Subject: Sun trackers for our radiation stations

Hello,

We run solar radiation stations between 34 and 40 degrees north, on open desert ground without mains power. We need a pole-mounted, two-axis sun tracker that carries our radiometers, 25 a year.

Each tracker should hold at least eight instruments, balanced, 32 kg together. They clamp by a neck 26 mm in diameter and 32 mm long, and their heads are up to 80 mm across. Azimuth must turn 270 degrees, from north-east through south to north-west, and elevation from 10 degrees below the horizon to 80 above, both at about 1.8 degrees a second. Allow for 15 Nm in azimuth and 136 Nm in elevation, wind included. We want it to aim within 0.25 degrees before any correction, and a technician must be able to see that by eye.

It lives off the sun on 24 V and must keep tracking through three overcast days. Expect -30 to +45 °C, dust and driving rain. Ventilation round the batteries has to follow EN 62485-2. Our logger talks RS-232 through a nine-pin plug.

We pour the foundations: 330 mm round and 145 mm above the ground, with four M12 sockets on a 180 mm square, not always level. At some sites the moving part will go on an existing 76.2 mm (3 inch) pole instead.

Nothing should rise above 1.8 m, so that windows can be wiped from the ground, or swing beyond 0.9 m from the turning axis. Without the foundation it should weigh under 90 kg, as two people carry it in from the truck in pieces.

We hope for a build cost near 5,000 dollars. A small fabrication and machine shop with two fitters will make them. It can't spend more than about 1,000 dollars on tooling for any one part.

Regards,
Station network manager

# The design

**What the loads and the dark days ask for**

The instruments weigh 314 N. With their necks 160 mm ahead of the elevation axis they make 50 Nm; panels, frame and wind have the rest of the 136 Nm. The axis itself lies 85 mm ahead of the azimuth axis, so the payload tips the azimuth bearings with 314 N x 0.245 m = 77 Nm, or about 90 Nm with panels, frame and jack counted. Wind up to the full 136 Nm raises that to about 160 Nm.

Two 12 V, 18 Ah batteries in series hold 432 Wh. Using half over three days leaves 72 Wh a day. Running both axes out and back takes some 2.4 Wh, so the electronics may draw about 2.9 W. No motor can be held under current: the azimuth motor alone takes 24 V x 0.4 A = 9.6 W. Both drives must lock themselves.

A 35 Ah pair would add about 11 kg, over half of the mass still free. I keep 18 Ah.

**Two axes, two different drives**

Azimuth gets a worm and wheel. A planetary gearmotor alone could reach 15 Nm, but it can be driven backwards and would need a brake or current. The worm's lead angle is 4.3 degrees, well under the friction angle of about 10, so it stays put.

A second worm for elevation would save drawings. But 136 Nm on the same 45 mm wheel radius is 3.0 kN at the teeth, against 0.33 kN in azimuth, and means a much larger wheel and casting. A screwjack behind the frame pulls on a lever of 168 mm at -10 degrees and about 330 mm at +80. Its worst pull is 136 / 0.168 = 810 N. With its instruments on, the frame stays nose-heavy over the whole travel, so its weight keeps the rod in tension and takes up the play in the nut.

**Azimuth: 21 Nm from a small motor**

A bought 36 mm gearmotor gives 1.2 Nm. Through 60:1 at 29% efficiency (friction 0.17) that is 21 Nm against 15. At 3000 rpm and 10,080:1 the head turns 1.79 degrees a second.

The wheel is phosphor bronze and the worm case-hardened steel, module 1.5. Two eccentric sleeves shift the worm block by up to 0.3 mm, so the fitter sets the backlash to 0.06 mm, or 0.08 degrees, without selecting parts. Two 6005 bearings stand 50 mm apart; 160 Nm puts 3.2 kN on each, about half their static rating.

Case and cover are A356 sand castings. Die-casting tools are far beyond the tooling limit, and milling a 265 x 186 mm box from solid wastes metal and hours. Sand casting asks for 5 mm walls, 1.5 degrees of draft and stock on the seats. The cover's skirt fits over a milled spigot and lines up the bearings.

**Elevation: the jack**

A 48 mm motor gives 0.17 Nm. Two spur stages, 20:1 at 90%, bring 3.1 Nm to a rolled Tr16x4 screw. Taking 24% for screw, guide and wiper, the pull is 1,150 N. On the shortest lever that is 193 Nm against 136. The rod moves at 3200 / 20 x 4 / 60 = 10.7 mm/s, which gives 1.85 degrees a second at the top and 3.6 at the bottom. The latter is twice what was asked, so the controller pulses the motor's supply and slows it as the lever shortens, to 3200 x 1.8 / 3.6 = 1,600 rpm at -10 degrees. It knows the lever from the turns it counts.

The stroke is 410 mm. A double-row bearing with a static rating of 4.3 kN takes thrust both ways, since a gust can push. The rod is stainless tube, 28 mm, in an acetal guide with 0.35 mm of play for frost.

**A frame that carries instruments, panels and the jack's pull**

Two sawn aluminium channels stand left and right, each with five V notches 108 mm apart: ten places. The panels sit between them. A fixed panel on the post faces the sun squarely once a day at best and would have to be larger; here five hours of sun at 0.6 A give 3 Ah, or 72 Wh at 24 V, before losses, as no converter uses the panels' higher voltage.

A welded frame would need straightening before the rails were parallel. I bolt two 6 mm laser-cut plates together over bars 30 mm deep. Two spine bars, 20 x 30, run up to the rod's brackets. Even at a screw hole they are some thirty times as stiff as the carrier's 110 mm tongue alone. Cheeks 10 mm thick carry the frame on 16 mm pins in bronze bushes.

**Seeing the sun, and knowing the angle**

Encoders on both axes would cost more than the switches they replace. A magnet and reed switch on each motor count turns instead: 0.036 degrees a turn in azimuth, and at worst 0.07 in elevation. Limit switches at the ends cut the motor directly, with a diode across each to let it back out, and also give the counter its zero. Hard stops lie beyond them.

For the eye there is a fold-out pointer with a 2 mm pinhole. A mirror 290 mm behind it throws the spot back. At 0.25 degrees the spot's middle has moved 2 x 290 x 0.00436 = 2.53 mm, onto an engraved ring of 2.6 mm radius.

**Pole, pier and plumb**

A steel channel with saddles and three M8 U-bolts clamps the top of a 76.2 mm pole. On a new foundation, a base plate carries a lower post, three M10 levelling studs and an upper post of that same diameter. A turnbuckle stay then trims the azimuth axis in one direction; the studs set the other. An existing pole has no studs, so a tracker for one comes with slotted stainless shims to slide round the four foot screws of the azimuth case: 0.3 mm on one side, which lifts the case clear of the yoke's edge, and up to 1.3 mm on the other. The screws stand 72 mm apart across the stay, so a difference of 1 mm takes out about 0.8 degrees of lean, and 13.7 mm of thread still hold. The stand is galvanised steel, cheap to saw and weld; the moving frame is aluminium for mass.

**Boxes, batteries and leads**

Control and battery boxes are folded 1.5 mm steel. The standard's sum, 28 x 0.05 x 12 cells x 8 mA/Ah x 18 Ah / 1000, asks for 2.4 cm² of opening in and out; four slots each way give 2.8. A sun shield covers both boxes, all but the outer 20 mm of the battery's.

Leads pass through a conduit and hang in slack loops to the head: 900 mm where full azimuth needs 700. Slip rings aren't needed for 270 degrees. The azimuth lead unplugs under the case.

The jack's rear cover is printed in PA12, because a mould for 25 a year breaks the tooling limit.

**Building and servicing it**

The stand goes on its anchors and is levelled. Azimuth drive, tilting frame and jack are each built on the bench, then joined by the yoke's screws, four flange screws, two hinge pins and the jack's pins. Panels, instruments, boxes and wiring follow, and both axes are run to their limits. To reset the worm, the fitter must take off the head, the hub and the case's cover; there is no hatch.

**Check against the brief**

- Instruments: met, ten places, balanced left and right with four on each rail, while the jack holds their 50 Nm in elevation; V notches suit the 26 mm neck, and 80 mm heads clear each other by 28 mm. On the two middle places such a head must begin at least 6 mm ahead of the neck, to pass the edge of the front plate.
- Travel: met, 270 degrees and -10 to +80, the latter once the fitter has set the jack's limit switches in their slots.
- Torque: met by calculation, 21 Nm against 15, and 193 Nm against 136 at the worst lever.
- Speed: met, 1.79 degrees a second in azimuth and 1.8 in elevation, where the controller slows the jack's motor.
- Aim of 0.25 degrees: azimuth about 0.11 from backlash and counting; the lean that the bubble level leaves and the wheel's run-out have yet to be worked out and added. Elevation is missed on paper: I estimate 0.2 degrees of droop at the horizon with 32 kg, plus 0.07 of counting, and 0.45 of droop at 136 Nm. Correction in the controller doesn't count here, and azimuth's 0.11 leaves elevation √(0.25² - 0.11²) = 0.22, so the parts from the rails down to the stand's base plate must together become at least 0.45 / (0.22 - 0.07) = 3 times as stiff. Which of them gives most has to be worked out first, and the result tested under load; it will take some of the 20 kg still free.
- Check by eye: to be tested. The sun's spot is itself about 580 x 0.0093 + 2 = 7 mm across, so the technician must judge its middle against the ring.
- Three overcast days: to be tested against the 2.9 W allowance, once that is reworked for what the batteries give at -30 °C without freezing.
- Living off the sun: missed at that allowance. A clear day's 72 Wh goes on the day itself and refills nothing; larger panels, a converter or a smaller draw must be worked out before release.
- Climate: seals, drains and cold running to be tested.
- Battery ventilation: met, 2.8 against 2.4 cm².
- RS-232: met, by a nine-pin plug. Foundation: met, M12 studs on a 180 mm square and levelling studs above. 76.2 mm pole: the clamp fits, with the stay for lean in one direction and the shims for up to 0.8 degrees in the other. A pole that leans farther that way has to be set upright first, and it may end at most 1.8 - (1.62 - 0.955) = 1.13 m above the ground. A bracket to hang the boxes on it must still be drawn.
- Height: met, 1.62 m of 1.8 with the pointer open at 80 degrees.
- Swing: met, 0.73 m of 0.9, at the jack's tail at -10 degrees.
- Mass: met by estimate, 99 kg less 29 kg of foundation = 70 kg of 90. The heaviest piece to carry, the welded stand, is about 21 kg.
- Cost and tooling: not costed. Catalogue motors, turn counting, laser-cut plates, sand patterns and the printed cover serve them, but parts, hours and patterns have to be priced before release.

The model that follows doesn't yet have the stiffer parts or a settled solar supply. Please don't release it for building until they are worked out, and then build only one until its aim has been tested under load. The model stands on a new foundation, so the shims for an existing pole aren't drawn.

design.py (build123d, millimetres) builds the pieces and their assembly, and ends with product, the parts list, where each made piece names the folder of its shop programs. Its other words: bodies: what moves as one, the first standing still; joins: how the copies of a body hold; joints: a tree, each at 0 in the pose drawn; stops: copies that meet at the end of a range; loops: pins that close a linkage; couples: gears, screws, belts and cables; cables: drawn only; order: each copy with the way it comes from, and how far; show: about six seconds of the product at work; stands: false if it is held, hung or bolted down; mounted: what a wall, door or bench holds; bends: pressed aside as the other moves; carries: the load of its use; yearly: how many are made in a year; spec: the ratings, loads, sizes and flows of such a product; drives: what moves each axis; tools: tool points with their payload. Part 1 of 5:

FILE: design.py
"""Pole-mounted two-axis sun tracker for radiometers: worm-driven azimuth, screwjack elevation, 24 V solar supply."""
from functools import cache
from math import acos, asin, atan, atan2, cos, degrees, hypot, pi, radians, sin, sqrt, tan, tanh

from build123d import *


# ---------------------------------------------------------------- axes
AZIMUTH_X = -32                      # the azimuth axis, beside the post's centre
AZIMUTH_RANGE = (-225, 45)
HINGE_Y, HINGE_Z = -85, 1150         # the elevation axis
SWIVEL_Y = 250                       # the jack's clamp pivot, level with the hinge
ELEVATION, ELEVATION_RANGE = 19, (-10, 80)
STAND_TURN = 7                       # the stand against the drive on its post

# ---------------------------------------------------------------- stand
PIER_D, PIER_H, ANCHOR_DEPTH = 330, 145, 55
BASE_W, BASE_T, BASE_Z, VENT_D = 240, 20, 180, 25
ANCHORS = [(x, y) for x in (-90, 90) for y in (-90, 90)]
LOWER_POST_D, LOWER_POST_WALL = 88.9, 8         # 3 inch pipe
POST_D, POST_WALL, POST_TOP = 76.2, 4, 955      # 3 inch pole
LEVEL_T, LEVEL_Z, LEVEL_R, LEVEL_CORNER = 10, (540, 584), 95, 15
LEVEL_STUDS = [(LEVEL_R * cos(radians(a)), LEVEL_R * sin(radians(a))) for a in (90, 210, 330)]
CONDUIT_D, CONDUIT_BORE, CONDUIT_CLIP_X, DRIVE_LEAD_D, PANEL_LEAD_D = 18, 14, 45, 5.5, 5
DATA_LEAD_D, DATA_PLUG = 9, (32, 15, 42)
CONDUIT_TIE_AT, LEAD_TIE_AT, DATA_PLUG_AT = (10, -190, 16), (110, 170, 515), (115, 236, 452)
UPRIGHT_W, UPRIGHT_T, UPRIGHT_Z = 40, 6, (175, 505)
STRUT_W, STRUT_T, STRUT_SPAN, STRUT_Z = 40, 3, (-195, 220), (295, 468)
RIVET_NUT_D, RIVET_NUT_HEAD, RIVET_NUT_L = 9, 10, 16     # M6, flush

# ---------------------------------------------------------------- boxes; along the wall, up, and out from it
BACK_T, BACK_SPAN, BACK_Z = 3, (-205, 215), (255, 515)
SHIELD_L, SHIELD_W, SHIELD_T, SHIELD_Z, SHIELD_LIP = 410, 180, 1.5, 520, 26
SHIELD_SCREWS, SHIELD_SCREW_Z = (-170, -60, 60, 170), 503
BOX_T, LID_PLAY, LID_SCREW_BACK, LID_SCREW_X = 1.5, 1, 11, (-50, 50)
CONTROL_BOX, CONTROL_AT, CONTROL_SKIRT = (168, 212, 151), (-81, 379), 36
BATTERY_BOX, BATTERY_AT, BATTERY_SKIRT = (192, 196, 156), (129, 353), 30
DOOR_PLAY = (4, 2)                              # a side: the skirt swings clear of the box's edge
DOOR_HINGE_L, KNUCKLES, KNUCKLE_D, LEAF_W, LEAF_T, DOOR_OPEN = 198, 11, 4, 16, 1, 134
HINGE_SCREW_Y, HINGE_SCREW_BACK = (-56, 56), 10
LATCH_TAB, LATCH_OUT, LATCH_LUG_T = (15, 24), 8, 4
BATTERY_LID_GAP = 10                            # room for the strap's hook
VENT, VENT_PITCH, FLOOR_VENT, WALL_VENT = (24, 3), 8, (72, 78), (84, (36, 116))     # 2.8 cm2 in and out, to EN 62485-2
LID_GAP, FOAM_T, FOAM_W = 4, 6, 8               # the box's edge squeezes the foam by a third
WINDOW, WINDOW_LAP, WINDOW_T = (128, 176), 7, 3
CONTROL_SCREWS = [(x, z - CONTROL_AT[1]) for x in (-62, 62) for z in STRUT_Z]
BATTERY_SCREWS = [(x, STRUT_Z[0] - BATTERY_AT[1]) for x in (-60, 60)]
STRAP_W, STRAP_T, STRAP_SCREWS = 50, 1.5, [(x, 86) for x in (-14, 14)]
STRAP_FOOT, STRAP_HOOK, STRAP_SLOT, STRAP_PAD_SET = 18.5, 20, 4, 4
BATTERY, PAD_T, SIDE_PAD = (181, 167, 76), 4, (20, 5, 80)       # 12 V 18 Ah block, which may be 2 larger or smaller
GROMMET_HOLE, GROMMET_Z, GROMMET_OUT = 14, 436, 81      # battery lead between the boxes
BATTERY_LEAD_D, FUSE_HOLDER, FUSE_OUT = 7, (14, 12, 40), 100
PROBE, PROBE_OUT = (20, 5, 12), 50                      # thermistor on the battery strap
CONDUIT_HOLE, TOGGLE_HOLE = (-20, 102), (45, 70)        # in the control box's floor: along, out
SEAL_RING_T, SEAL_RING_SET = 2, 1.7                     # under fitting and toggle nut
GASKET_T, GASKET_SET = 1, 0.8                           # behind the control box's screws
CHASSIS, CHASSIS_T, CHASSIS_NOTCH, STANDOFF_H = (156, 198), 2, 12, 15
BOARD_T, BOARD_EDGE = 1.6, 5
CONTROLLER, CONTROLLER_Y = (152, 102), 46
POWER_BOARD, POWER_BOARD_Y = (152, 66), -44
TERMINALS_X = {"jack": -48, "azimuth": -20, "panels": 18, "switch": 38, "battery": 58}
TERMINAL_Y, RIBBON_X, RIBBON_IN, SERIAL_AT, PROBE_PLUG_AT = -25, -40, 9, (46, -38), (56, 12)

# ---------------------------------------------------------------- mount on the post top
MOUNT_T, MOUNT_W, MOUNT_OUT, MOUNT_Z = 5, 122, 62, 800
CAP_T, SADDLE_T, SADDLE_Z, U_BOLT_Z = 6, 8, (834, 917), (825, 898, 930)
U_BOLT_Y = POST_D / 2 + 4
YOKE_X, YOKE_TONGUE, YOKE_TONGUE_W = (-50, 100), 146, 44
YOKE_SCREW_X, YOKE_SCREW_Z, YOKE_TIP_R = 27, (945, 908), 20
SHIM = (36, 60, 1)                              # fills the play between yoke and channel, a side
WELD_NUT_HOLE, WELD_NUT_H = 10.5, 6.5           # DIN 929 M8
LUG_T, LUG_W, LUG_OUT, STAY_LOW_Z, STAY_HIGH_X = 8, 32, 30, 840, 126
RIB_X, RIB_DEPTH = 20, (5, 36)                  # under the yoke
STAY_EYE, STAY_BODY_L = (18, 9, 50), 65         # DIN 444 M8x50

# ---------------------------------------------------------------- azimuth drive; from the axis, at the case's underside
DRIVE_Z, CASE_X, CASE_W, CASE_R = 997, (-74, 191), 186, 30
CASE_H, COVER_H, CAST_WALL, CASE_FLOOR, DRAFT, STOCK = 55, 28, 5, 6, 1.5, 2
RIM_W, SKIRT_T, SKIRT_H, SKIRT_PLAY, SEAM_GAP = 8, 2.5, 3, 0.04, 0.3    # the cover's skirt goes over the case's spigot
RIM_CORD, RIM_GROOVE, RIM_GROOVE_IN = 2, (2.7, 1.5), 5              # O-ring groove to ISO 3601-2
CASE_SCREWS = [(x, s * y) for x, y in ((-58, 77), (0, 83), (175, 77)) for s in (-1, 1)]
PAD_THREAD, COVER_THREAD, DRAIN_D = {4: 10.5, 3: 8, 2: 7}, 12, 3
FOOT_SCREWS = [(x, y) for x in (0, 112) for y in (-36, 36)]
SOCKET_AT, SOCKET_H, LEAD_PLUG_L, DRAIN_AT = (152, -60), 4, 24, (75, -74)
MAIN_BEARING, MAIN_SEAT_Z, COVER_SEAT, MAIN_BOSS_D = (25, 47, 12), 8, 15, 62        # 6005
SEAL, SEAL_SEAT, COVER_BOSS_H, PRELOAD_GAP = (32, 42, 7), 32, 35, 2
O_RING_CORD, O_RING_SEAT = 1.5, (27.4, 1.9)
WORM_MODULE, WHEEL_TEETH, WORM_PITCH_D, WORM_L, WORM_Z = 1.5, 60, 20, 30, 36
LEAD_ANGLE = degrees(asin(WORM_MODULE / WORM_PITCH_D))
WORM_LEAD = pi * WORM_MODULE / cos(radians(LEAD_ANGLE))
WORM_Y = (WORM_LEAD * WHEEL_TEETH / pi + WORM_PITCH_D) / 2
WHEEL_R, THROAT_R = WORM_Y - WORM_PITCH_D / 2, WORM_PITCH_D / 2 - WORM_MODULE
WHEEL_RIM_D, WRAP_MOST = 2 * WHEEL_R + 2.5 * WORM_MODULE, 0.45
WORM_BACKLASH, WORM_NECK_D, WORM_SHOULDER, WORM_END = 0.06, 15, 31, 55
WORM_KEY, WORM_KEY_DEPTH, WORM_KEY_AT = (3, 3, 8), 1.8, 50                          # DIN 6885 A
RELIEF_R, RELIEF_D = 0.6, 8.8
WORM_BEARING, BLOCK_BORE, PAD_Z = (10, 26, 8), 20, 16                               # 6000
BLOCK_X, BLOCK_W, BLOCK_H, BLOCK_PITCH, BLOCK_SCREW_X, BLOCK_HOLE = (-50, 44), 46, 37, 37, 39, 4.8
ECCENTRIC_AT, ECCENTRIC_D, ECCENTRIC_THROW, ECCENTRIC_BORE = (22, 18), 7, 0.3, 4.3  # two set the worm's depth of mesh
ECCENTRIC_TIP, ECCENTRIC_SEAT, ECCENTRIC_DRILLED, ECCENTRIC_HEAD = (6, 2.3), 2.5, 3, (10, 4)
BLOCK_WINDOW_R, BLOCK_WINDOW_W, BLOCK_RELIEF, BLOCK_SLIDE = 49, 54, (0, 80, 9), 4   # round the wheel and a boss of the case
FINE_PITCH, WORM_PLUG_D, WORM_PLUG_THREAD, WORM_PLUG_SOCKET = 1, 28, 7.5, 8
WHEEL_W, WHEEL_BORE, WHEEL_HUB_D, WHEEL_HUB, WHEEL_HUB_ROOM = 14, 28, 54, (-13, 10), 58
STOP_PIN_R, STOP_LUG_L, STOP_LUG_H = 38, 46, 26
CAM_T, CAM_R, CAM_LOBE, CAM_NOSE, CAM_SCREWS = 3, 37, 45, 6, [(0, -21.5), (0, 21.5)]
KEY, KEY_DEPTH, KEYWAY_DEPTH, COLLAR_D = (8, 7, 20), 4, 3.3, 32     # DIN 6885 A
COUPLING_D, COUPLING_L, COUPLING_X, COUPLING_HUB, COUPLING_SCREWS = 25, 26, 46, 9.5, (4.5, 21.5)
MOTOR_FACE_X, BRACKET_T, BRACKET_W, BRACKET_FOOT, BRACKET_SCREW_X, BRACKET_PITCH = 79, 3, 46, 28, 59, 35
GEARMOTOR_RATIO, GEARMOTOR_L, GEARMOTOR_PCD, GEARMOTOR_PILOT = 168, 88, 28, 16.2
SWITCH_Z, SWITCH_PITCH, SWITCH_T, LEVER_TIP, SWITCH_PUSH = 44, 9.5, 6.4, (8, 19), 5.7
# A switch opens when its roller is pushed in by 4.5 +-0.8, this far before the cam's middle: degrees of azimuth, mm of the jack's cam.
AZIMUTH_TRIP, JACK_TRIP = 9, 3.2
LEVER_SWING = 1.4                   # by then the roller has moved this far along the switch
ROLLER_X = LEVER_TIP[0] + LEVER_SWING
REED_AT, REED_Z, REED_PITCH, STRIP_AT, STRIP_PITCH = (174, 31), 33, 12, (150, -22), 38
UPPER_BEARING_Z = CASE_H + COVER_SEAT - MAIN_BEARING[2]
HUB_D, HUB_Z, HUB_SEAT_Z, HUB_TOP, HUB_RECESS_D = 110, 86, 92, 125, 70
SPIGOT_D, SPIGOT_H, HUB_WELL_D, HUB_WELL_Z, SHAFT_TOP = 40, 3, 34, 118, 117
KEYS_Z, SHAFT_THREAD = (34, 105), 19
FLANGE_SCREWS = [(35, 0), (-35, 0), (0, 35), (0, -35)]              # four M8 on a 70 circle

# ---------------------------------------------------------------- head and pivots
HEAD_PLATE_T, BEAM_W, BEAM_T, BEAM_L = 8, 40, 4, 244
ARM_T, ARM_GAP, ARM_CLIP_AT, HINGE_LUG_T, HINGE_LUG_BORE = 10, 54, 150, 12, 10.05
PIN_D, PIN_PLAY, PIN_SHOULDER, PIN_THREAD, PIN_HEAD = 16, 0.08, 12.3, 24, (22, 5)
BUSH_D, BUSH_FLANGE, PIVOT_GAP = 20, (26, 1.8), 2
HINGE_LUG_L = -HINGE_Y - BEAM_W / 2

# ---------------------------------------------------------------- tilting frame; from the middle of the panels' face, y backward
HINGE_AT, ROD_PIN_AT = (210, 22), (92, 340)
PANEL, PANEL_GAP, PANEL_RIM, PANEL_SCREW_Y, PANEL_SCREW_Z = (300, 25, 330), 174, 10, 13, (110, 240)
LAMINATE_Y, JUNCTION, JUNCTION_AT = (1, 5, 6), (60, 18, 44), (25, 118)
BEARER, PLATE_T, SPACER = (35, 25, 3), 6, (20, 30)
RAIL, RAIL_L, RAIL_X, NOTCH_PITCH, NOTCH_DEPTH = (48, 32, 3), 514, 193, 108, 9.5
NOTCHES = [k * NOTCH_PITCH for k in range(-2, 3)]
RAIL_HOLE_X, RAIL_END_HOLE, RAIL_SCREW_X, RAIL_SCREW_Z, BLOCK_COLUMN_X = 29, 246, 11, (-58, 0, 58), 176
RAIL_BLOCK_L, RAIL_RECESS, RAIL_BOLT_Z = 136, (11, 60), (-44, 44)
SPINE_SCREW_Z, SUNK_HEAD = (-45, 40, 130), 13.5                                     # ISO 10642 M6
WING_X, WING_Z, WING_TOP = 212, (-75, 90), (140, 150)
CARRIER_X, CARRIER_Z, TONGUE_X, TONGUE_Z = 142, (-65, 165), 55, (250, 372)
CHEEK_T, CHEEK_Z, CHEEK_R, CHEEK_SCREW_Z = 10, (-35, 160), 28, (-20, 55, 130)
DOWEL_D, DOWEL_L, DOWEL_SEAT, CHEEK_DOWEL_Z = 5, 12, 7, (-2, 112)
ROD_BRACKET, ROD_BRACKET_Z, ROD_GAP, ROD_SCREW_X, ROD_SCREW_Z = (30, 38, 4), (230, 365), 32, 34, (243, 352)
TARGET_X, TARGET_Z, TARGET_SCREWS = 117, (-75, 100), [(-103, -69), (-103, 74), (103, 74)]
MIRROR, POINTER_Z = (76, 32, 3), -22
POINTER_AT, POINTER_SLANT, POINTER_L, POINTER_W, POINTER_T, POINTER_BEND = (115, -4), 23, 282, 32, 5, 7.5
POINTER_OFFSET, POINTER_TAB, EAR_R, POINTER_STOP_R, PINHOLE_D = 25, 38, 23, 16.5, 2
AIM_RING_R, ENGRAVED = 2.6, 0.3                 # the spot lies on the ring at 0.25 degrees off the sun
POINTER_FOLD, POINTER_FOOT, POINTER_SCREWS = 90 - POINTER_SLANT, 23.5, [(103, -69), (127, -69)]
POINTER_BORE, POINTER_PIN_D, FRICTION_WASHER, DISC_H = 6.1, 6, (6.4, 24, 1), 0.78
EYE_BOLT_HOLE, RADIOMETER_D = 10.2, 26
WING_Y = PANEL[1] + BEARER[2]
RAIL_Y = WING_Y + PLATE_T
CARRIER_Y = RAIL_Y + SPACER[1]
CHEEK_Y = CARRIER_Y + PLATE_T
CHEEK_X = BEAM_L / 2 + PIVOT_GAP + CHEEK_T / 2
RAIL_BLOCK_W = RAIL_X - CHEEK_X - SPACER[0] / 2
EAR_Z = POINTER_Z - POINTER_W / 2 - POINTER_T - POINTER_BEND
RADIOMETER_X = RAIL_X + RAIL[0] - NOTCH_DEPTH + RADIOMETER_D / 2 * sqrt(2)

# ---------------------------------------------------------------- jack; from the gearbox's nose, z along the tube, y toward the motor
CLAMP_Z, CLAMP_OFFSET, CLAMP_W, CLAMP_L, CLAMP_EAR, CLAMP_SLIT = 304, 30, 50, 40, (26, 40), 2
CLAMP_HEEL, CLAMP_SCREWS = 14, [(31, -10), (31, 10)]
TUBE_D, TUBE_WALL, TUBE_Z, BOOT_D, BOOT_Z = 38, 2, (-30, 440), 43, (384, 447)
ROD_D, EYE_L, EYE_BALL_W = 28, 30, 14
ROD_WALL, ROD_L, ROD_THREAD_D, ROD_THREAD, THREAD_RELIEF = 2.5, 463, 25, 18, (23, 2)    # M25x1 in both ends
PLUG_L, PLUG_RIM, PLUG_SPIGOT, PLUG_THREAD, PLUG_DRILLED = 26, 3, 16, 20.5, 23
PLUG_SEAL_SEAT, PLUG_HOLES, PLUG_HOLE = (25.4, 3), [(-8, 0), (8, 0)], (3, 4)
NUT_COLLAR, NUT_SPIGOT, NUT_FLATS, STOP_WASHER, STOP_THREAD = 8, 16, 30, (22, 4), 15
WIPER_GRIP, TUBE_DRAIN_Z, CHAMBER_DRAIN_Z = 0.6, -27, -77
GUIDE_L, GUIDE_RIM, GUIDE_SEAT_D, GUIDE_PIN_IN, GUIDE_PIN_L = 28, 3, 34.6, 12, 4
GUIDE_BORE = ROD_D + 0.35           # the acetal bush still runs free on the rod in frost
DOG_D, DOG_L, DOG_HOLE = 4, 1.5, 4.2                                                # ISO 4028 M6
SCREW_D, SCREW_LEAD, SCREW_Z, TAIL_D, TAIL_PITCH = 16, 4, (-166, 412), 8, 0.5
HOUSING_W, HOUSING_Y, HOUSING_R, HOUSING_L = 78, (-55, 90), 25, 172
NOSE_W, NOSE_Y, NOSE_L, GEARBOX_L, JACK_PLATE_T, JACK_COVER_T = 62, (-27, 87), 60, 80, 4, 2.5
THRUST_BEARING, THRUST_Z, CHAMBER_Z, IDLER_FACE_Z, TUBE_SCREW_Z = (10, 30, 14), -36, -53, -55, -16  # 3200
THRUST_RING_D, THRUST_THREAD, THRUST_RING_HOLES = 33, 6, [(-13, 0), (13, 0)]
SPUR_MODULE, PINION_TEETH, IDLER_TEETH, SCREW_TEETH, SHIFT, BACKLASH = 0.8, 12, 48, 60, 0.3, 0.08
SCREW_GEAR_Z, SCREW_GEAR_W, IDLER_GEAR_Z, IDLER_GEAR_W, PINION_W = -65, 8, -73, 6, 11
IDLER_PIN_D, IDLER_SEAT_D, IDLER_NOSE_D, SCREW_GEAR_HUB_D, PINION_BORE = 4, 8, 7.5, 15, 3.97
IDLER_BORE = 4.08                   # closes by 0.03 when the gear is pressed on
GEAR_KEY, GEAR_KEY_DEPTH, GEAR_KEYWAY_DEPTH = (3, 3, 10), 1.8, 1.4                                  # DIN 6885 A
IDLER_PIN_SEAT, GEARBOX_THREAD, SCREW_GEAR_BORE = 11, 10, THRUST_BEARING[0] + 0.02
IDLER_Y = SPUR_MODULE * (PINION_TEETH + SCREW_TEETH) / 2
JACK_MOTOR_Y = IDLER_Y + SPUR_MODULE * (PINION_TEETH + IDLER_TEETH) / 2
JACK_MOTOR_D, JACK_MOTOR_L, JACK_MOTOR_SCREWS = 48, 66, [(x, JACK_MOTOR_Y) for x in (-14.5, 14.5)]
JACK_PLATE_SCREWS = [(x, y) for x in (-26.5, 26.5) for y in (-42.5, 77.5)]
PILLARS, PILLAR_D, JACK_GLAND_AT, JACK_STRIP_AT = [(-29, 64), (29, 64), (0, -45)], 8, (19, -26), (24, -4)
GLAND_WELL, TIE_Z, PILLAR_THREAD = (20, 14), (70, 230), 10
JACK_GASKET_T, JACK_GASKET_SET, JACK_COVER_PLAY = 3, 2, 0.3
TRAVEL_CAM, TRAVEL_NOSE, TRAVEL_TOP, TRAVEL_PLAY, SWITCH_SLOT = (16.8, 18, 12), 14, -109.5, 0.1, 2
LEG_T, LEG_Y, LEG_L, LEG_FOOT, LEG_SCREWS = 2, (-34, 14), 82, 22, [(-23, -22), (-23, 4)]
LEG_X = -TRAVEL_CAM[0] / 2 - TRAVEL_PLAY
JACK_REED_AT = (JACK_MOTOR_Y - 24, -159)
JACK_PLATE_Z = -GEARBOX_L - JACK_PLATE_T
TUBE_L = TUBE_Z[1] - TUBE_Z[0]
PILLAR_L = HOUSING_L - JACK_COVER_T + JACK_PLATE_Z

# ---------------------------------------------------------------- standard sizes
PITCH = {2: 0.4, 3: 0.5, 4: 0.7, 5: 0.8, 6: 1, 8: 1.25, 10: 1.5, 12: 1.75}
TAP_DRILL = {2: 1.6, 3: 2.5, 4: 3.3, 5: 4.2, 6: 5, 8: 6.8, 10: 8.5}
CLEAR = {2: 2.4, 3: 3.4, 4: 4.5, 5: 5.5, 6: 6.6, 8: 9, 10: 11, 12: 13.5}
CLINCH_HOLE = {4: 5.4, 5: 6.4}
FLATS = {2: 4, 4: 7, 5: 8, 6: 10, 8: 13, 10: 16, 12: 18}
PRESS, TIGHT, LIGHT = 0.04, 0.02, 0.01      # interference of bushes and gears; of seats for bought pins and rings; of small bearings
SLIP, REAMER_STOCK, REAMER_ROOM = 0.05, 0.2, 2
LEAD_IN, SEAT_LEAD_IN, TIGHT_LEAD_IN = 0.5, 1, 0.3      # chamfers at the mouths of small seats, of large ones, and behind a thread
UP, DOWN = (0, 0, 1), (0, 0, -1)
BASE = (Align.CENTER, Align.CENTER, Align.MIN)


def at(x, y, z, up=UP, along=None):
    """A place whose own z points along up."""
    along = along or ((1, 0, 0) if abs(up[0]) < 0.9 else (0, 1, 0))
    return Plane((x, y, z), along, up).location


def jack_triangle(elevation):
    """The rod pin's distance from the clamp along the tube, and the tube's slope."""
    pin = Vector(ROD_PIN_AT[0] - HINGE_AT[0], ROD_PIN_AT[1] - HINGE_AT[1]).rotate(Axis.Z, -elevation)
    ahead, above = SWIVEL_Y - HINGE_Y - pin.X, pin.Y
    reach = sqrt(ahead**2 + above**2 - CLAMP_OFFSET**2)
    return reach, degrees(atan2(above, ahead) - atan(CLAMP_OFFSET / reach))


REACH, JACK_SLOPE = jack_triangle(ELEVATION)
REACH_MOST, REACH_LEAST = (jack_triangle(e)[0] for e in ELEVATION_RANGE)
TRAVEL_Z = [TRAVEL_TOP - (REACH_MOST - r) * TAIL_PITCH / SCREW_LEAD for r in (REACH_MOST, REACH, REACH_LEAST)]
STAY_ENDS = Vector(MOUNT_OUT + LUG_OUT, LUG_T / 2, STAY_LOW_Z), Vector(STAY_HIGH_X, LUG_T / 2, DRIVE_Z - MOUNT_T - LUG_OUT)
STAY_L = (STAY_ENDS[1] - STAY_ENDS[0]).length

STAND = Rot(0, 0, STAND_TURN)
WALL = STAND * at(BASE_W / 2 + UPRIGHT_T + STRUT_W, 0, 0, (1, 0, 0))
CONTROL = WALL * Pos(*CONTROL_AT, BACK_T + GASKET_SET)
STORE = WALL * Pos(*BATTERY_AT, BACK_T)
BOARDS = CONTROL * Pos(0, 0, BOX_T + STANDOFF_H)
DRIVE = Pos(AZIMUTH_X, 0, DRIVE_Z)
WORM = DRIVE * at(0, WORM_Y, WORM_Z, (1, 0, 0), (0, -1, 0))
HEAD = Pos(AZIMUTH_X, 0, HINGE_Z)
TILT = HEAD * Pos(0, HINGE_Y, 0) * Rot(-ELEVATION, 0, 0) * Pos(0, -HINGE_AT[0], -HINGE_AT[1])
POINTER = TILT * Pos(*POINTER_AT, EAR_Z)
JACK = HEAD * Pos(0, SWIVEL_Y, 0) * Rot(90 - JACK_SLOPE, 0, 0) * Pos(0, CLAMP_OFFSET, -CLAMP_Z)
EYE = JACK * Pos(0, 0, CLAMP_Z + REACH)
ROD_TOP = -EYE_L - PLUG_RIM
AZIMUTH_SWITCHES = [Rot(0, 0, 180 + a + s * AZIMUTH_TRIP) * Pos(CAM_LOBE - SWITCH_PUSH + LEVER_TIP[1], -ROLLER_X, SWITCH_Z) * Rot(0, 0, 90) for a, s in zip(AZIMUTH_RANGE, (-1, 1))]
JACK_SWITCHES = [at(LEG_X, SWITCH_PUSH - TRAVEL_NOSE - LEVER_TIP[1], z + s * (JACK_TRIP - ROLLER_X), (1, 0, 0), DOWN) for z, s in zip(TRAVEL_Z[::2], (1, -1))]
SWITCH_SEATS = [DRIVE * s for s in AZIMUTH_SWITCHES] + [JACK * s for s in JACK_SWITCHES]
# The jack's first switch lies on its other side, so that the travelling cam meets both levers from their hinged ends.
SWITCHES = [*SWITCH_SEATS[:2], SWITCH_SEATS[2] * Pos(0, 0, SWITCH_T) * Rot(0, 180, 0), SWITCH_SEATS[3]]
REEDS = [DRIVE * Pos(*REED_AT, REED_Z), JACK * at(LEG_X, *JACK_REED_AT, (1, 0, 0), DOWN)]
STRIPS = [DRIVE * Pos(*STRIP_AT, PAD_Z), JACK * at(*JACK_STRIP_AT, JACK_PLATE_Z, DOWN, (0, 1, 0))]
PANELS = [TILT * Rot(0, turn, 0) * Pos(0, 0, -(PANEL_GAP + PANEL[2]) / 2) for turn in (180, 0)]
BLOCK_SCREWS = [(s * BLOCK_SCREW_X, WORM_Y + k * BLOCK_PITCH / 2) for s in (-1, 1) for k in (-1, 1)]
ECCENTRICS = [(s * ECCENTRIC_AT[0], WORM_Y + ECCENTRIC_AT[1]) for s in (-1, 1)]
ECCENTRIC_SCREWS = [(x + ECCENTRIC_THROW, y) for x, y in ECCENTRICS]
BRACKET_SCREWS = [(BRACKET_SCREW_X, WORM_Y + k * BRACKET_PITCH / 2) for k in (-1, 1)]
GEARMOTOR_SCREWS = [(i * GEARMOTOR_PCD / sqrt(8), k * GEARMOTOR_PCD / sqrt(8)) for i in (-1, 1) for k in (-1, 1)]


def board_holes(size):
    return [(i * (size[0] / 2 - BOARD_EDGE), k * (size[1] / 2 - BOARD_EDGE)) for i in (-1, 0, 1) for k in (-1, 1)]


STANDOFFS = [(x, y + up) for size, up in ((CONTROLLER, CONTROLLER_Y), (POWER_BOARD, POWER_BOARD_Y)) for x, y in board_holes(size)]


DOOR_Z = CONTROL_BOX[2] + LID_GAP + BOX_T
DOOR_AXIS = (-(CONTROL_BOX[0] + KNUCKLE_D) / 2, 0, DOOR_Z - CONTROL_SKIRT - KNUCKLE_D / 2)
HINGE_SCREWS = [(-CONTROL_BOX[0] / 2, y, DOOR_AXIS[2] - HINGE_SCREW_BACK) for y in HINGE_SCREW_Y]
LATCH_X, LATCH_Z = CONTROL_BOX[0] / 2 + DOOR_PLAY[0] + BOX_T + LATCH_OUT, DOOR_Z - CONTROL_SKIRT - 2 * BOX_T
LID_SCREWS = [(x, BATTERY_BOX[1] / 2, BATTERY_BOX[2] - LID_SCREW_BACK) for x in LID_SCREW_X]


# ---------------------------------------------------------------- features
def holes(d, depth, points, way=DOWN):
    """Holes in the part being built, from each point along way."""
    with Locations(*[at(*p, way) for p in points]):
        Cylinder(d / 2, depth, align=BASE, mode=Mode.SUBTRACT)


def tapped(d, depth, points, way=DOWN):
    """Blind threads, drilled three pitches deeper."""
    holes(d, depth, points, way)
    holes(TAP_DRILL[d], depth + 3 * PITCH[d], points, way)


def pin_seats(d, depth, points, way=DOWN):
    """Blind seats for pins, with the drill's hole a little deeper."""
    holes(d, depth, points, way)
    holes(round(d) - REAMER_STOCK, depth + REAMER_ROOM, points, way)


def lead_in(d, points, way=DOWN, size=LEAD_IN):
    """Chamfers the mouths of holes."""
    with Locations(*[at(*p, way) for p in points]):
        Cone(d / 2 + size, d / 2, size, align=BASE, mode=Mode.SUBTRACT)


def fine_thread(d, depth, mouth, way=DOWN):
    """A large thread ahead of a bearing's seat, with the tap's run-out."""
    holes(d, depth, [mouth], way)
    holes(d - FINE_PITCH, depth + 1.5 * FINE_PITCH, [mouth], way)


def slots(size, depth, places):
    """Slots through a wall, from each place along its z."""
    with BuildSketch(*[Plane(p) for p in places]) as outlines:
        SlotOverall(*size)
    extrude(outlines.sketch, depth, mode=Mode.SUBTRACT)


def on(z, points):
    return [(x, y, z) for x, y in points]


def circles(d, points):
    """Holes in the sketch being drawn."""
    with Locations(*points):
        Circle(d / 2, mode=Mode.SUBTRACT)


def half_section(points):
    """A turned piece's section from (diameter, z) corners."""
    with BuildSketch(Plane.XZ) as section:
        Polygon(*[(d / 2, z) for d, z in points], align=None)
    return section.sketch


def ring_section(bore, outside, z0, z1, edge=0.5):
    return [(bore + 2 * edge, z0), (outside - 2 * edge, z0), (outside, z0 + edge), (outside, z1 - edge), (outside - 2 * edge, z1), (bore + 2 * edge, z1), (bore, z1 - edge), (bore, z0 + edge)]


def folded(plane, points, t, r=None):
    """The side view of a bent sheet: the points run along one face, the metal lies to their left, inside radius r or t."""
    r = r or t
    near = [Vector(*p) for p in points]
    ways = [(b - a).normalized() for a, b in zip(near, near[1:])]
    pairs = list(zip([ways[0], *ways], [*ways, ways[-1]]))
    far = [p + Vector(0, 0, 1).cross(a + b) * (t / (1 + a.dot(b))) for p, (a, b) in zip(near, pairs)]
    with BuildSketch(plane) as view:
        Polygon(*near, *far[::-1], align=None)
        for p, q, (a, b) in list(zip(near, far, pairs))[1:-1]:
            inner, outer = (q, p) if a.cross(b).Z > 0 else (p, q)
            fillet(view.vertices().sort_by_distance(inner)[0], r)
            fillet(view.vertices().sort_by_distance(outer)[0], r + t)
    return view.sketch


def rounded(z, x_span, y_span, r, inset=0):
    """A rounded rectangle at height z, drawn in by inset."""
    with BuildSketch(Plane.XY.offset(z)) as outline:
        with Locations((sum(x_span) / 2, sum(y_span) / 2)):
            RectangleRounded(x_span[1] - x_span[0] - 2 * inset, y_span[1] - y_span[0] - 2 * inset, r - inset)
    return outline.sketch


def span(width):
    return -width / 2, width / 2


def bosses(d, z0, z1, points):
    """Cast bosses, d across at their root z0, with draft."""
    with Locations(*[at(x, y, z0, UP if z1 > z0 else DOWN) for x, y in points]):
        Cone(d / 2, d / 2 - abs(z1 - z0) * tan(radians(DRAFT)), abs(z1 - z0), align=BASE)


def rib(place, length, width):
    with BuildSketch(Plane(place)) as root:
        SlotOverall(length, width)
    return root.sketch


def teeth(module, count, shift=0, backlash=0, helix=0):
    """The outline of a 20 degree involute wheel, with a tooth on +x."""
    slope = atan(tan(radians(20)) / cos(radians(helix)))
    pitch_r = module * count / 2 / cos(radians(helix))
    base_r, tip_r, root_r = pitch_r * cos(slope), pitch_r + module * (1 + shift), pitch_r - module * (1.25 - shift)

    def flank(r, side, k):
        roll = acos(min(base_r / r, 1))
        half = (pi / 2 + 2 * shift * tan(radians(20))) / count - backlash / 2 / pitch_r + tan(slope) - slope - tan(roll) + roll
        return Vector(r, 0).rotate(Axis.Z, 360 * k / count + side * degrees(half))

    low = max(base_r, root_r)
    edges = []
    for k in range(count):
        for side in (-1, 1):
            edges.append(Edge.make_three_point_arc(*(flank(r, side, k) for r in (low, (low + tip_r) / 2, tip_r))))
            if low > root_r:
                edges.append(Edge.make_line(flank(root_r, side, k), flank(low, side, k)))
        edges += [Edge.make_line(flank(tip_r, -1, k), flank(tip_r, 1, k)), Edge.make_line(flank(root_r, 1, k), flank(root_r, -1, k + 1))]
    outline = Face(Wire(edges))
    return outline if outline.normal_at().Z > 0 else -outline


def keyway(bore, width, depth, z0, z1):
    with Locations((0, 0, z0)):
        Box(bore / 2 + depth, width, z1 - z0, align=(Align.MIN, Align.CENTER, Align.MIN), mode=Mode.SUBTRACT)


# ---------------------------------------------------------------- stand
def tube(d, wall, length):
    with BuildPart() as piece:
        with BuildSketch():
            Circle(d / 2)
            Circle(d / 2 - wall, mode=Mode.SUBTRACT)
        extrude(amount=length)
    return piece.part


def angle_section(w, h, wall):
    with BuildSketch() as section:
        Polygon((0, 0), (w, 0), (w, wall), (wall, wall), (wall, h), (0, h), align=None)
    return section.sketch


def box_section(w, wall):
    with BuildSketch(Plane.YZ) as section:
        RectangleRounded(w, w, wall + 1)
        RectangleRounded(w - 2 * wall, w - 2 * wall, 1, mode=Mode.SUBTRACT)
    return section.sketch


@cache
def make_base_plate():
    with BuildPart() as plate:
        with BuildSketch():
            RectangleRounded(BASE_W, BASE_W, 3)
            circles(VENT_D, [(0, 0)])
            circles(CLEAR[12], ANCHORS)
        extrude(amount=BASE_T)
    return plate.part


@cache
def make_lower_post():
    return tube(LOWER_POST_D, LOWER_POST_WALL, LEVEL_Z[0] - BASE_Z - BASE_T)


@cache
def make_upper_post():
    return tube(POST_D, POST_WALL, POST_TOP - LEVEL_Z[1] - LEVEL_T)


@cache
def make_levelling_plate():
    with BuildPart() as plate:
        with BuildSketch():
            RegularPolygon(LEVEL_R + 2 * LEVEL_CORNER, 3, rotation=90)
            fillet(vertices(), LEVEL_CORNER)
            circles(VENT_D, [(0, 0)])
            circles(CLEAR[10], LEVEL_STUDS)
        extrude(amount=LEVEL_T)
        tapped(5, 12, [(CONDUIT_CLIP_X, -LEVEL_R / 2 - LEVEL_CORNER, LEVEL_T / 2)], (0, 1, 0))
    return plate.part


@cache
def make_upright():
    with BuildPart() as upright:
        extrude(angle_section(UPRIGHT_W, UPRIGHT_W, UPRIGHT_T), UPRIGHT_Z[1] - UPRIGHT_Z[0])
    return upright.part


STRUT_HOLES = sorted({CONTROL_AT[0] + x for x, _ in CONTROL_SCREWS} | {BATTERY_AT[0] + x for x, _ in BATTERY_SCREWS})


@cache
def make_box_strut():
    """Both struts are drilled and countersunk alike, for the rivet nuts of either box."""
    with BuildPart() as strut:
        extrude(Pos(STRUT_SPAN[0], 0, 0) * box_section(STRUT_W, STRUT_T), STRUT_SPAN[1] - STRUT_SPAN[0])
        with Locations(*[(x, 0, STRUT_W / 2) for x in STRUT_HOLES]):
            CounterSinkHole(RIVET_NUT_D / 2, RIVET_NUT_HEAD / 2, STRUT_T + 1, 90)
    return strut.part


# ---------------------------------------------------------------- boxes
@cache
def make_back_plate():
    with BuildPart() as plate:
        extrude(rounded(0, BACK_SPAN, BACK_Z, 5), BACK_T)
        holes(CLEAR[6], BACK_T, [(CONTROL_AT[0] + x, CONTROL_AT[1] + y, 0) for x, y in CONTROL_SCREWS], UP)
        holes(CLEAR[6], BACK_T, [(BATTERY_AT[0] + x, BATTERY_AT[1] + y, 0) for x, y in BATTERY_SCREWS], UP)
        holes(CLINCH_HOLE[5], BACK_T, [(BATTERY_AT[0] + x, BATTERY_AT[1] + y, 0) for x, y in STRAP_SCREWS], UP)
        holes(CLINCH_HOLE[4], BACK_T, [(x, SHIELD_SCREW_Z, 0) for x in SHIELD_SCREWS], UP)
    return plate.part


@cache
def make_sun_shield():
    """Its top lies on z = 0, and its lip hangs behind the back plate."""
    with BuildPart() as shield:
        extrude(folded(Plane.XZ, [(SHIELD_W, 0), (-SHIELD_T, 0), (-SHIELD_T, -SHIELD_LIP)], SHIELD_T), SHIELD_L / 2, both=True)
        fillet(shield.edges().filter_by(Axis.Z).group_by(Axis.X)[-1], 6)
        holes(CLEAR[4], SHIELD_T, [(0, y, SHIELD_SCREW_Z - SHIELD_Z) for y in SHIELD_SCREWS], (-1, 0, 0))
    return shield.part


def tray(w, h, depth):
    """Four sides folded up from a back; top and floor lap over the side walls. The weld that shuts each corner and its relief isn't drawn"""
    bend = 2 * BOX_T
    with BuildPart() as box:
        extrude(folded(Plane.XZ, [(-w / 2, depth), (-w / 2, 0), (w / 2, 0), (w / 2, depth)], BOX_T), h / 2 - bend, both=True)
        extrude(folded(Plane.YZ, [(-h / 2, depth), (-h / 2, 0), (h / 2, 0), (h / 2, depth)], BOX_T), w / 2 - bend, both=True)
        with Locations(*[(s * (w - BOX_T) / 2, 0, bend + 1) for s in (-1, 1)]):
            Box(BOX_T, h - bend - 0.4, depth - bend - 1, align=BASE)
        with Locations(*[(0, s * (h - BOX_T) / 2, bend + 1) for s in (-1, 1)]):
            Box(w, BOX_T, depth - bend - 1, align=BASE)
    return box.part


def lid_size(box, play):
    return box[0] + 2 * (BOX_T + play[0]), box[1] + 2 * (BOX_T + play[1])


@cache
def make_control_box():
    w, h, depth = CONTROL_BOX
    with BuildPart() as box:
        add(tray(w, h, depth))
        holes(CLEAR[6], BOX_T, on(0, CONTROL_SCREWS), UP)
        holes(CLINCH_HOLE[4], BOX_T, HINGE_SCREWS, (1, 0, 0))
        holes(20.5, BOX_T, [(CONDUIT_HOLE[0], -h / 2, CONDUIT_HOLE[1])], (0, 1, 0))
        holes(12.2, BOX_T, [(TOGGLE_HOLE[0], -h / 2, TOGGLE_HOLE[1])], (0, 1, 0))
        holes(GROMMET_HOLE, BOX_T, [(w / 2, GROMMET_Z - CONTROL_AT[1], GROMMET_OUT - GASKET_SET)], (-1, 0, 0))
    return box.part


@cache
def make_control_lid():
    """A door: the hinge is spot-welded inside one skirt, and the other has a tab for the latch screw."""
    w, h = lid_size(CONTROL_BOX, DOOR_PLAY)
    edge = CONTROL_SKIRT + BOX_T
    with BuildPart() as lid:
        add(tray(w, h, CONTROL_SKIRT))
        extrude(rounded(0, span(WINDOW[0]), span(WINDOW[1]), 5), BOX_T, mode=Mode.SUBTRACT)
        extrude(folded(Plane.XZ, [(w / 2, CONTROL_SKIRT / 2), (w / 2, edge), (w / 2 + LATCH_TAB[0], edge)], BOX_T), LATCH_TAB[1] / 2, both=True)
        fillet(lid.edges().filter_by(Axis.Z).group_by(Axis.X)[-1], 4)
        holes(CLEAR[5], BOX_T, [(LATCH_X, 0, edge)], UP)
    return lid.part


@cache
def make_latch_lug():
    """The door's tab lands on it when the foam is squeezed."""
    return eye_plate(LATCH_X - CONTROL_BOX[0] / 2, 14, LATCH_LUG_T, 4)


@cache
def make_window():
    with BuildPart() as pane:
        extrude(rounded(0, span(WINDOW[0]), span(WINDOW[1]), 1, -WINDOW_LAP), WINDOW_T)
    return pane.part


@cache
def make_lid_gasket():
    with BuildPart() as gasket:
        extrude(rounded(0, *[span(size + 2 * (play - BOX_T)) for size, play in zip(CONTROL_BOX, DOOR_PLAY)], 1), FOAM_T)
        extrude(rounded(0, span(CONTROL_BOX[0] - 2 * FOAM_W), span(CONTROL_BOX[1] - 2 * FOAM_W), 3), FOAM_T, mode=Mode.SUBTRACT)
    return gasket.part


@cache
def make_chassis_plate():
    """Its notches pass the hinge's nuts on the way in."""
    with BuildPart() as plate:
        with BuildSketch():
            RectangleRounded(CHASSIS[0], CHASSIS[1], 3)
            with Locations(*[(-CHASSIS[0] / 2, y) for y in HINGE_SCREW_Y]):
                RectangleRounded(CHASSIS_NOTCH, CHASSIS_NOTCH, 2, mode=Mode.SUBTRACT)
            circles(CLEAR[6], CONTROL_SCREWS)
            circles(4.2, STANDOFFS)
        extrude(amount=CHASSIS_T)
    return plate.part


def bare_board(size):
    with BuildPart() as board:
        with BuildSketch():
            Rectangle(*size)
            circles(3.2, board_holes(size))
        extrude(amount=BOARD_T)
    return board.part


@cache
def make_controller_board():
    return bare_board(CONTROLLER)


@cache
def make_power_board():
    return bare_board(POWER_BOARD)


@cache
def make_battery_box():
    """Air comes in by the floor, which also drains, and leaves high up on the side that faces the control box."""
    w, h, depth = BATTERY_BOX
    with BuildPart() as box:
        add(tray(w, h, depth))
        holes(CLEAR[6], BOX_T, on(0, BATTERY_SCREWS), UP)
        holes(CLEAR[5], BOX_T, on(0, STRAP_SCREWS), UP)
        holes(CLINCH_HOLE[4], BOX_T, LID_SCREWS, (0, -1, 0))
        pair = span(VENT_PITCH)
        slots(VENT, BOX_T, [at(s * FLOOR_VENT[0] + k, -h / 2, FLOOR_VENT[1], (0, 1, 0), UP) for s in (-1, 1) for k in pair])
        slots(VENT, BOX_T, [at(-w / 2, WALL_VENT[0] + k, z, (1, 0, 0), UP) for z in WALL_VENT[1] for k in pair])
        holes(GROMMET_HOLE, BOX_T, [(-w / 2, GROMMET_Z - BATTERY_AT[1], GROMMET_OUT)], (1, 0, 0))
    return box.part


@cache
def make_battery_lid():
    """Hangs by its top skirt, which is screwed down on the box."""
    w, h = lid_size(BATTERY_BOX, (LID_PLAY, LID_PLAY))
    with BuildPart() as lid:
        add(tray(w, h, BATTERY_SKIRT))
        holes(CLEAR[4], BOX_T, [(x, -h / 2, BOX_T + BATTERY_LID_GAP + LID_SCREW_BACK) for x in LID_SCREW_X], (0, 1, 0))
    return lid.part


def pad(w, h, t):
    with BuildPart() as piece:
        extrude(rounded(0, span(w), span(h), 5), t)
    return piece.part


@cache
def make_battery_pad():
    """Two bed the batteries, below and behind."""
    return pad(100, 136, PAD_T)


@cache
def make_side_pad():
    """A battery of any make rides over its round back."""
    w, t, length = SIDE_PAD
    with BuildPart() as strip:
        with BuildSketch(Plane.YZ):
            with BuildLine():
                ThreePointArc((-w / 2, 0), (0, t), (w / 2, 0))
                Line((w / 2, 0), (-w / 2, 0))
            make_face()
        extrude(amount=length / 2, both=True)
    return strip.part


@cache
def make_strap_pad():
    """Foam in the strap's hook takes up the batteries' thickness."""
    return pad(STRAP_W, STRAP_HOOK - 4, FOAM_T)


BATTERY_Y = -BATTERY_BOX[1] / 2 + BOX_T + PAD_T
BATTERY_TOP = BATTERY_Y + BATTERY[1]
STRAP_REACH = PAD_T + 2 * BATTERY[2] + STRAP_PAD_SET


@cache
def make_battery_strap():
    """Lies on both batteries, whose height its slots follow, and hooks over the outer one."""
    reach = STRAP_REACH + STRAP_T
    with BuildPart() as strap:
        extrude(folded(Plane.YZ, [(STRAP_FOOT, STRAP_T), (STRAP_T, STRAP_T), (STRAP_T, reach), (-STRAP_HOOK, reach)], STRAP_T), STRAP_W / 2, both=True)
        slots((CLEAR[5] + STRAP_SLOT, CLEAR[5]), STRAP_T, [at(x, y - BATTERY_TOP, 0, UP, (0, 1, 0)) for x, y in STRAP_SCREWS])
    return strap.part


# ---------------------------------------------------------------- mount
@cache
def make_mount_channel():
    y = MOUNT_W / 2
    with BuildPart() as channel:
        extrude(folded(Plane.XY, [(0, -y), (MOUNT_OUT, -y), (MOUNT_OUT, y), (0, y)], MOUNT_T), POST_TOP - MOUNT_Z)
        holes(CLEAR[8], 2 * MOUNT_T, [(MOUNT_OUT, s * U_BOLT_Y, z - MOUNT_Z) for s in (-1, 1) for z in U_BOLT_Z], (-1, 0, 0))
        holes(WELD_NUT_HOLE, MOUNT_W, [(YOKE_SCREW_X, y, z - MOUNT_Z) for z in YOKE_SCREW_Z], (0, -1, 0))
    return channel.part


@cache
def make_mount_cap():
    """Rests on the post's top and keeps the rain out of it."""
    with BuildPart() as cap:
        with BuildSketch():
            Circle(POST_D / 2 + 2)
            with Locations((MOUNT_OUT / 2 - 1, 0)):
                RectangleRounded(MOUNT_OUT - 2, MOUNT_W - 4, 8)
        extrude(amount=CAP_T)
    return cap.part


@cache
def make_saddle():
    """Seats the 3 inch pole inside the channel."""
    with BuildPart() as saddle:
        with BuildSketch():
            with Locations((15, 0)):
                Rectangle(MOUNT_OUT - MOUNT_T - 15, MOUNT_W - 2 * MOUNT_T - 0.6, align=(Align.MIN, Align.CENTER))
            chamfer(vertices().group_by(Axis.X)[-1], MOUNT_T + 1)
            Circle(POST_D / 2, mode=Mode.SUBTRACT)
        extrude(amount=SADDLE_T)
    return saddle.part


def eye_plate(length, width, t, hole):
    """A flat lug from x = 0 to a round end about its hole at x = length."""
    with BuildPart() as lug:
        with BuildSketch():
            Rectangle(length, width, align=(Align.MIN, Align.CENTER))
            with Locations((length, 0)):
                Circle(width / 2)
            circles(hole, [(length, 0)])
        extrude(amount=t)
    return lug.part


@cache
def make_stay_lug():
    return eye_plate(LUG_OUT, LUG_W, LUG_T, 8.5)


@cache
def make_yoke_rib():
    """Welded under the yoke, whose tongue it stiffens, with the stay's upper eye; y runs down."""
    front = STAY_HIGH_X + LUG_W / 2
    with BuildPart() as plate:
        with BuildSketch():
            Polygon((RIB_X, 0), (front, 0), (front, LUG_OUT), (STAY_HIGH_X, RIB_DEPTH[1]), (RIB_X, RIB_DEPTH[0]), align=None)
            with Locations((STAY_HIGH_X, LUG_OUT)):
                Circle(LUG_W / 2)
            fillet(vertices().sort_by_distance((STAY_HIGH_X - LUG_W / 2, LUG_OUT))[0], 8)
            circles(8.5, [(STAY_HIGH_X, LUG_OUT)])
        extrude(amount=LUG_T)
    return plate.part


@cache
def make_yoke_shim():
    """Slid in once the yoke sits over the channel."""
    with BuildPart() as shim:
        with BuildSketch():
            RectangleRounded(*SHIM[:2], 4)
            circles(CLEAR[10], [(0, y) for y in span(YOKE_SCREW_Z[0] - YOKE_SCREW_Z[1])])
        extrude(amount=SHIM[2])
    return shim.part

@cache
def make_yoke():
    """Its top lies on z = 0. The lower screws pass through slots, so that the stay can set the axis plumb."""
    y, drop = MOUNT_W / 2 + SHIM[2] + MOUNT_T, [z - DRIVE_Z for z in YOKE_SCREW_Z]
    with BuildPart() as yoke:
        extrude(folded(Plane.YZ.offset(YOKE_X[0]), [(y, -120), (y, 0), (-y, 0), (-y, -120)], MOUNT_T), YOKE_X[1] - YOKE_X[0])
        with BuildSketch(Plane.XZ):
            left, right = YOKE_SCREW_X - YOKE_TIP_R - 4, YOKE_SCREW_X + YOKE_TIP_R + 4
            Polygon((YOKE_X[0], 0), (YOKE_X[0], -28), (left, -48), (left, drop[1] - YOKE_TIP_R), (right, drop[1] - YOKE_TIP_R), (right, -48), (YOKE_X[1], -28), (YOKE_X[1], 0), align=None)
            fillet(vertices().filter_by_position(Axis.Y, -200, -40), 12)
            circles(CLEAR[8], [(YOKE_SCREW_X, drop[0])])
            with Locations((YOKE_SCREW_X, drop[1])):
                SlotCenterToCenter(6, CLEAR[8], mode=Mode.SUBTRACT)
        extrude(amount=y, both=True, mode=Mode.INTERSECT)
        extrude(rounded(0, (YOKE_X[1] - 20, YOKE_TONGUE), span(YOKE_TONGUE_W), 6), -MOUNT_T)
        holes(CLEAR[8], MOUNT_T, [(x + AZIMUTH_X, y, 0) for x, y in FOOT_SCREWS])
    return yoke.part


# ---------------------------------------------------------------- azimuth drive
def case_outline(z, from_rim, inset=0):
    return rounded(z, CASE_X, span(CASE_W), CASE_R, inset + from_rim * tan(radians(DRAFT)))


def rim_band(z, outer, inner):
    """A band round the case, between two distances from its edge."""
    with BuildSketch(Plane.XY.offset(z)) as band:
        add(case_outline(0, 0, outer))
        add(case_outline(0, 0, inner), mode=Mode.SUBTRACT)
    return band.sketch


SWITCH_SCREWS = [tuple((s * Pos(k * SWITCH_PITCH / 2, 0, 0)).position)[:2] for s in AZIMUTH_SWITCHES for k in (-1, 1)]
REED_SCREWS = [(REED_AT[0], REED_AT[1] + k * REED_PITCH / 2) for k in (-1, 1)]
STRIP_SCREWS = [(STRIP_AT[0] + k * STRIP_PITCH / 2, STRIP_AT[1]) for k in (-1, 1)]
MAIN_SEAT_MOUTH, COVER_SEAT_MOUTH = (0, 0, MAIN_SEAT_Z + MAIN_BEARING[2]), (0, 0, COVER_SEAT - MAIN_BEARING[2] - 1)


def boss_roots(edges):
    """The upright edges where the screw bosses meet the wall."""
    upright = edges.filter_by(lambda e: e.geom_type != GeomType.LINE and e.length > 14 and abs(e.tangent_at(0.5).Z) > 0.9)
    return upright.filter_by(lambda e: any(hypot(e.center().X - x, e.center().Y - y) < 7 for x, y in CASE_SCREWS))


@cache
def case_casting(stock):
    """The sand casting, with stock on the pads; rim and underside always carry theirs."""
    root = CASE_FLOOR - 1
    with BuildPart() as casting:
        loft([case_outline(-STOCK, CASE_H + STOCK), case_outline(CASE_H + STOCK, -STOCK)])
        skin = fillet(casting.edges().group_by(Axis.Z)[0], 6)
        loft([case_outline(CASE_FLOOR, CASE_H - CASE_FLOOR, CAST_WALL), case_outline(CASE_H + STOCK, -STOCK, RIM_W)], mode=Mode.SUBTRACT)
        with Locations(*on(root, CASE_SCREWS)):
            Cone(6.5, 5.5, CASE_H + STOCK - root, align=BASE)
        fillet(boss_roots(casting.edges()), 4)
        fillet(casting.edges().filter_by_position(Axis.Z, CASE_FLOOR - 0.1, CASE_FLOOR + 0.1), 3)
        bosses(MAIN_BOSS_D, root, MAIN_SEAT_Z + MAIN_BEARING[2] + 1, [(0, 0)])
        bosses(17, root, 17, FOOT_SCREWS)
        extrude(rib(Pos(*FOOT_SCREWS[0], root), STOP_LUG_L, 18), STOP_LUG_H - root, taper=DRAFT)
        bosses(12, root, PAD_Z + stock, BLOCK_SCREWS + ECCENTRIC_SCREWS + STRIP_SCREWS + BRACKET_SCREWS)
        for place in AZIMUTH_SWITCHES:
            extrude(rib(place * Pos(0, 0, root - SWITCH_Z), 20, 9), SWITCH_Z + stock - root, taper=DRAFT)
        extrude(rib(Pos(*REED_AT, root) * Rot(0, 0, 90), 22, 9), REED_Z + stock - root, taper=DRAFT)
        fillet(casting.faces().filter_by_position(Axis.Z, CASE_FLOOR - 0.1, CASE_FLOOR + 0.1).sort_by(SortBy.AREA)[-1].inner_wires().edges(), 2)
        add(skin, mode=Mode.INTERSECT)
        with Locations((0, 0, CASE_FLOOR)):
            Cone(20, 20.6, 20, align=BASE, mode=Mode.SUBTRACT)
        fillet(casting.edges().sort_by_distance((0, 20, CASE_FLOOR))[0], 2)
    return casting.part


@cache
def make_azimuth_case():
    """Its rim is the cover's seat and spigot, cut with the main seat; the O-ring lies in a groove, so that the cover stands on metal."""
    groove_w, groove_depth = RIM_GROOVE
    with BuildPart() as case:
        add(case_casting(0))
        split(bisect_by=Plane.XY)
        split(bisect_by=Plane.XY.offset(CASE_H), keep=Keep.BOTTOM)
        extrude(rim_band(CASE_H, -STOCK, SKIRT_T + SKIRT_PLAY), -SKIRT_H - SEAM_GAP, mode=Mode.SUBTRACT)
        extrude(rim_band(CASE_H, RIM_GROOVE_IN - groove_w / 2, RIM_GROOVE_IN + groove_w / 2), -groove_depth, mode=Mode.SUBTRACT)
        holes(WHEEL_HUB_ROOM, STOP_LUG_H, [MAIN_SEAT_MOUTH], UP)
        holes(MAIN_BEARING[1] + LIGHT, MAIN_BEARING[2], [MAIN_SEAT_MOUTH])
        lead_in(MAIN_BEARING[1] + LIGHT, [MAIN_SEAT_MOUTH], size=SEAT_LEAD_IN)
        holes(CLEAR[5], CASE_H, on(CASE_H, CASE_SCREWS))
        holes(ECCENTRIC_TIP[0], ECCENTRIC_SEAT, on(PAD_Z, ECCENTRIC_SCREWS))
        holes(ECCENTRIC_TIP[0] - REAMER_STOCK, ECCENTRIC_DRILLED, on(PAD_Z, ECCENTRIC_SCREWS))
        lead_in(ECCENTRIC_TIP[0], on(PAD_Z, ECCENTRIC_SCREWS), size=TIGHT_LEAD_IN)
        holes(8, STOP_LUG_H, on(0, FOOT_SCREWS), UP)
        holes(16, CASE_FLOOR, on(0, [SOCKET_AT]), UP)
        holes(DRAIN_D, CASE_FLOOR, on(0, [DRAIN_AT]), UP)
        tapped(4, PAD_THREAD[4], on(PAD_Z, BLOCK_SCREWS + BRACKET_SCREWS + ECCENTRIC_SCREWS))
        tapped(3, PAD_THREAD[3], on(PAD_Z, STRIP_SCREWS) + on(REED_Z, REED_SCREWS))
        tapped(2, PAD_THREAD[2], on(SWITCH_Z, SWITCH_SCREWS))
    return case.part


@cache
def cover_casting(stock):
    ceiling, edge = COVER_H - CAST_WALL, -SKIRT_H - STOCK
    with BuildPart() as casting:
        loft([case_outline(edge, edge), case_outline(COVER_H, COVER_H)])
        skin = fillet(casting.edges().group_by(Axis.Z)[-1], 12)
        loft([case_outline(edge, edge, RIM_W), case_outline(ceiling, ceiling, CAST_WALL)], mode=Mode.SUBTRACT)
        fillet(casting.edges().filter_by_position(Axis.Z, ceiling - 0.1, ceiling + 0.1), 7)
        with Locations(*on(-STOCK, CASE_SCREWS)):
            Cone(5.5, 6.1, ceiling + STOCK + 1, align=BASE)
        fillet(boss_roots(casting.edges()), 2)
        add(skin, mode=Mode.INTERSECT)
        bosses(MAIN_BOSS_D, ceiling + 1, COVER_SEAT_MOUTH[2], [(0, 0)])
        bosses(MAIN_BOSS_D - 4, COVER_H - 1, COVER_BOSS_H + stock, [(0, 0)])
        fillet(casting.edges().filter_by(GeomType.CIRCLE).filter_by(lambda e: e.is_closed and ceiling - 0.1 < e.center().Z < COVER_H + 0.1), 3)
        Cone(17, 15, COVER_BOSS_H + 2 * STOCK, align=BASE, mode=Mode.SUBTRACT)
    return casting.part


@cache
def make_azimuth_cover():
    """Its seat lies on z = 0; the skirt centres the upper bearing over the lower one, and sheds the rain past the joint."""
    with BuildPart() as cover:
        add(cover_casting(0))
        split(bisect_by=Plane.XY.offset(-SKIRT_H))
        extrude(case_outline(0, 0, SKIRT_T), -SKIRT_H, mode=Mode.SUBTRACT)
        chamfer(cover.faces().sort_by(Axis.Z)[0].inner_wires().edges(), LEAD_IN)
        holes(MAIN_BEARING[1] + TIGHT, COVER_SEAT + PRELOAD_GAP, [(0, 0, 0)], UP)
        holes(SEAL[1], SEAL_SEAT, [(0, 0, 0)], UP)
        holes(SEAL[0] + 3, COVER_BOSS_H, [(0, 0, 0)], UP)
        tapped(5, COVER_THREAD, on(0, CASE_SCREWS), UP)
        lead_in(MAIN_BEARING[1] + TIGHT, [COVER_SEAT_MOUTH], UP, SEAT_LEAD_IN)
        lead_in(SEAL[1], [(0, 0, COVER_SEAT + PRELOAD_GAP)], UP, SEAT_LEAD_IN)
    return cover.part


COLLAR_Z = WORM_Z + WHEEL_HUB[1]
SHAFT_D = MAIN_BEARING[0]
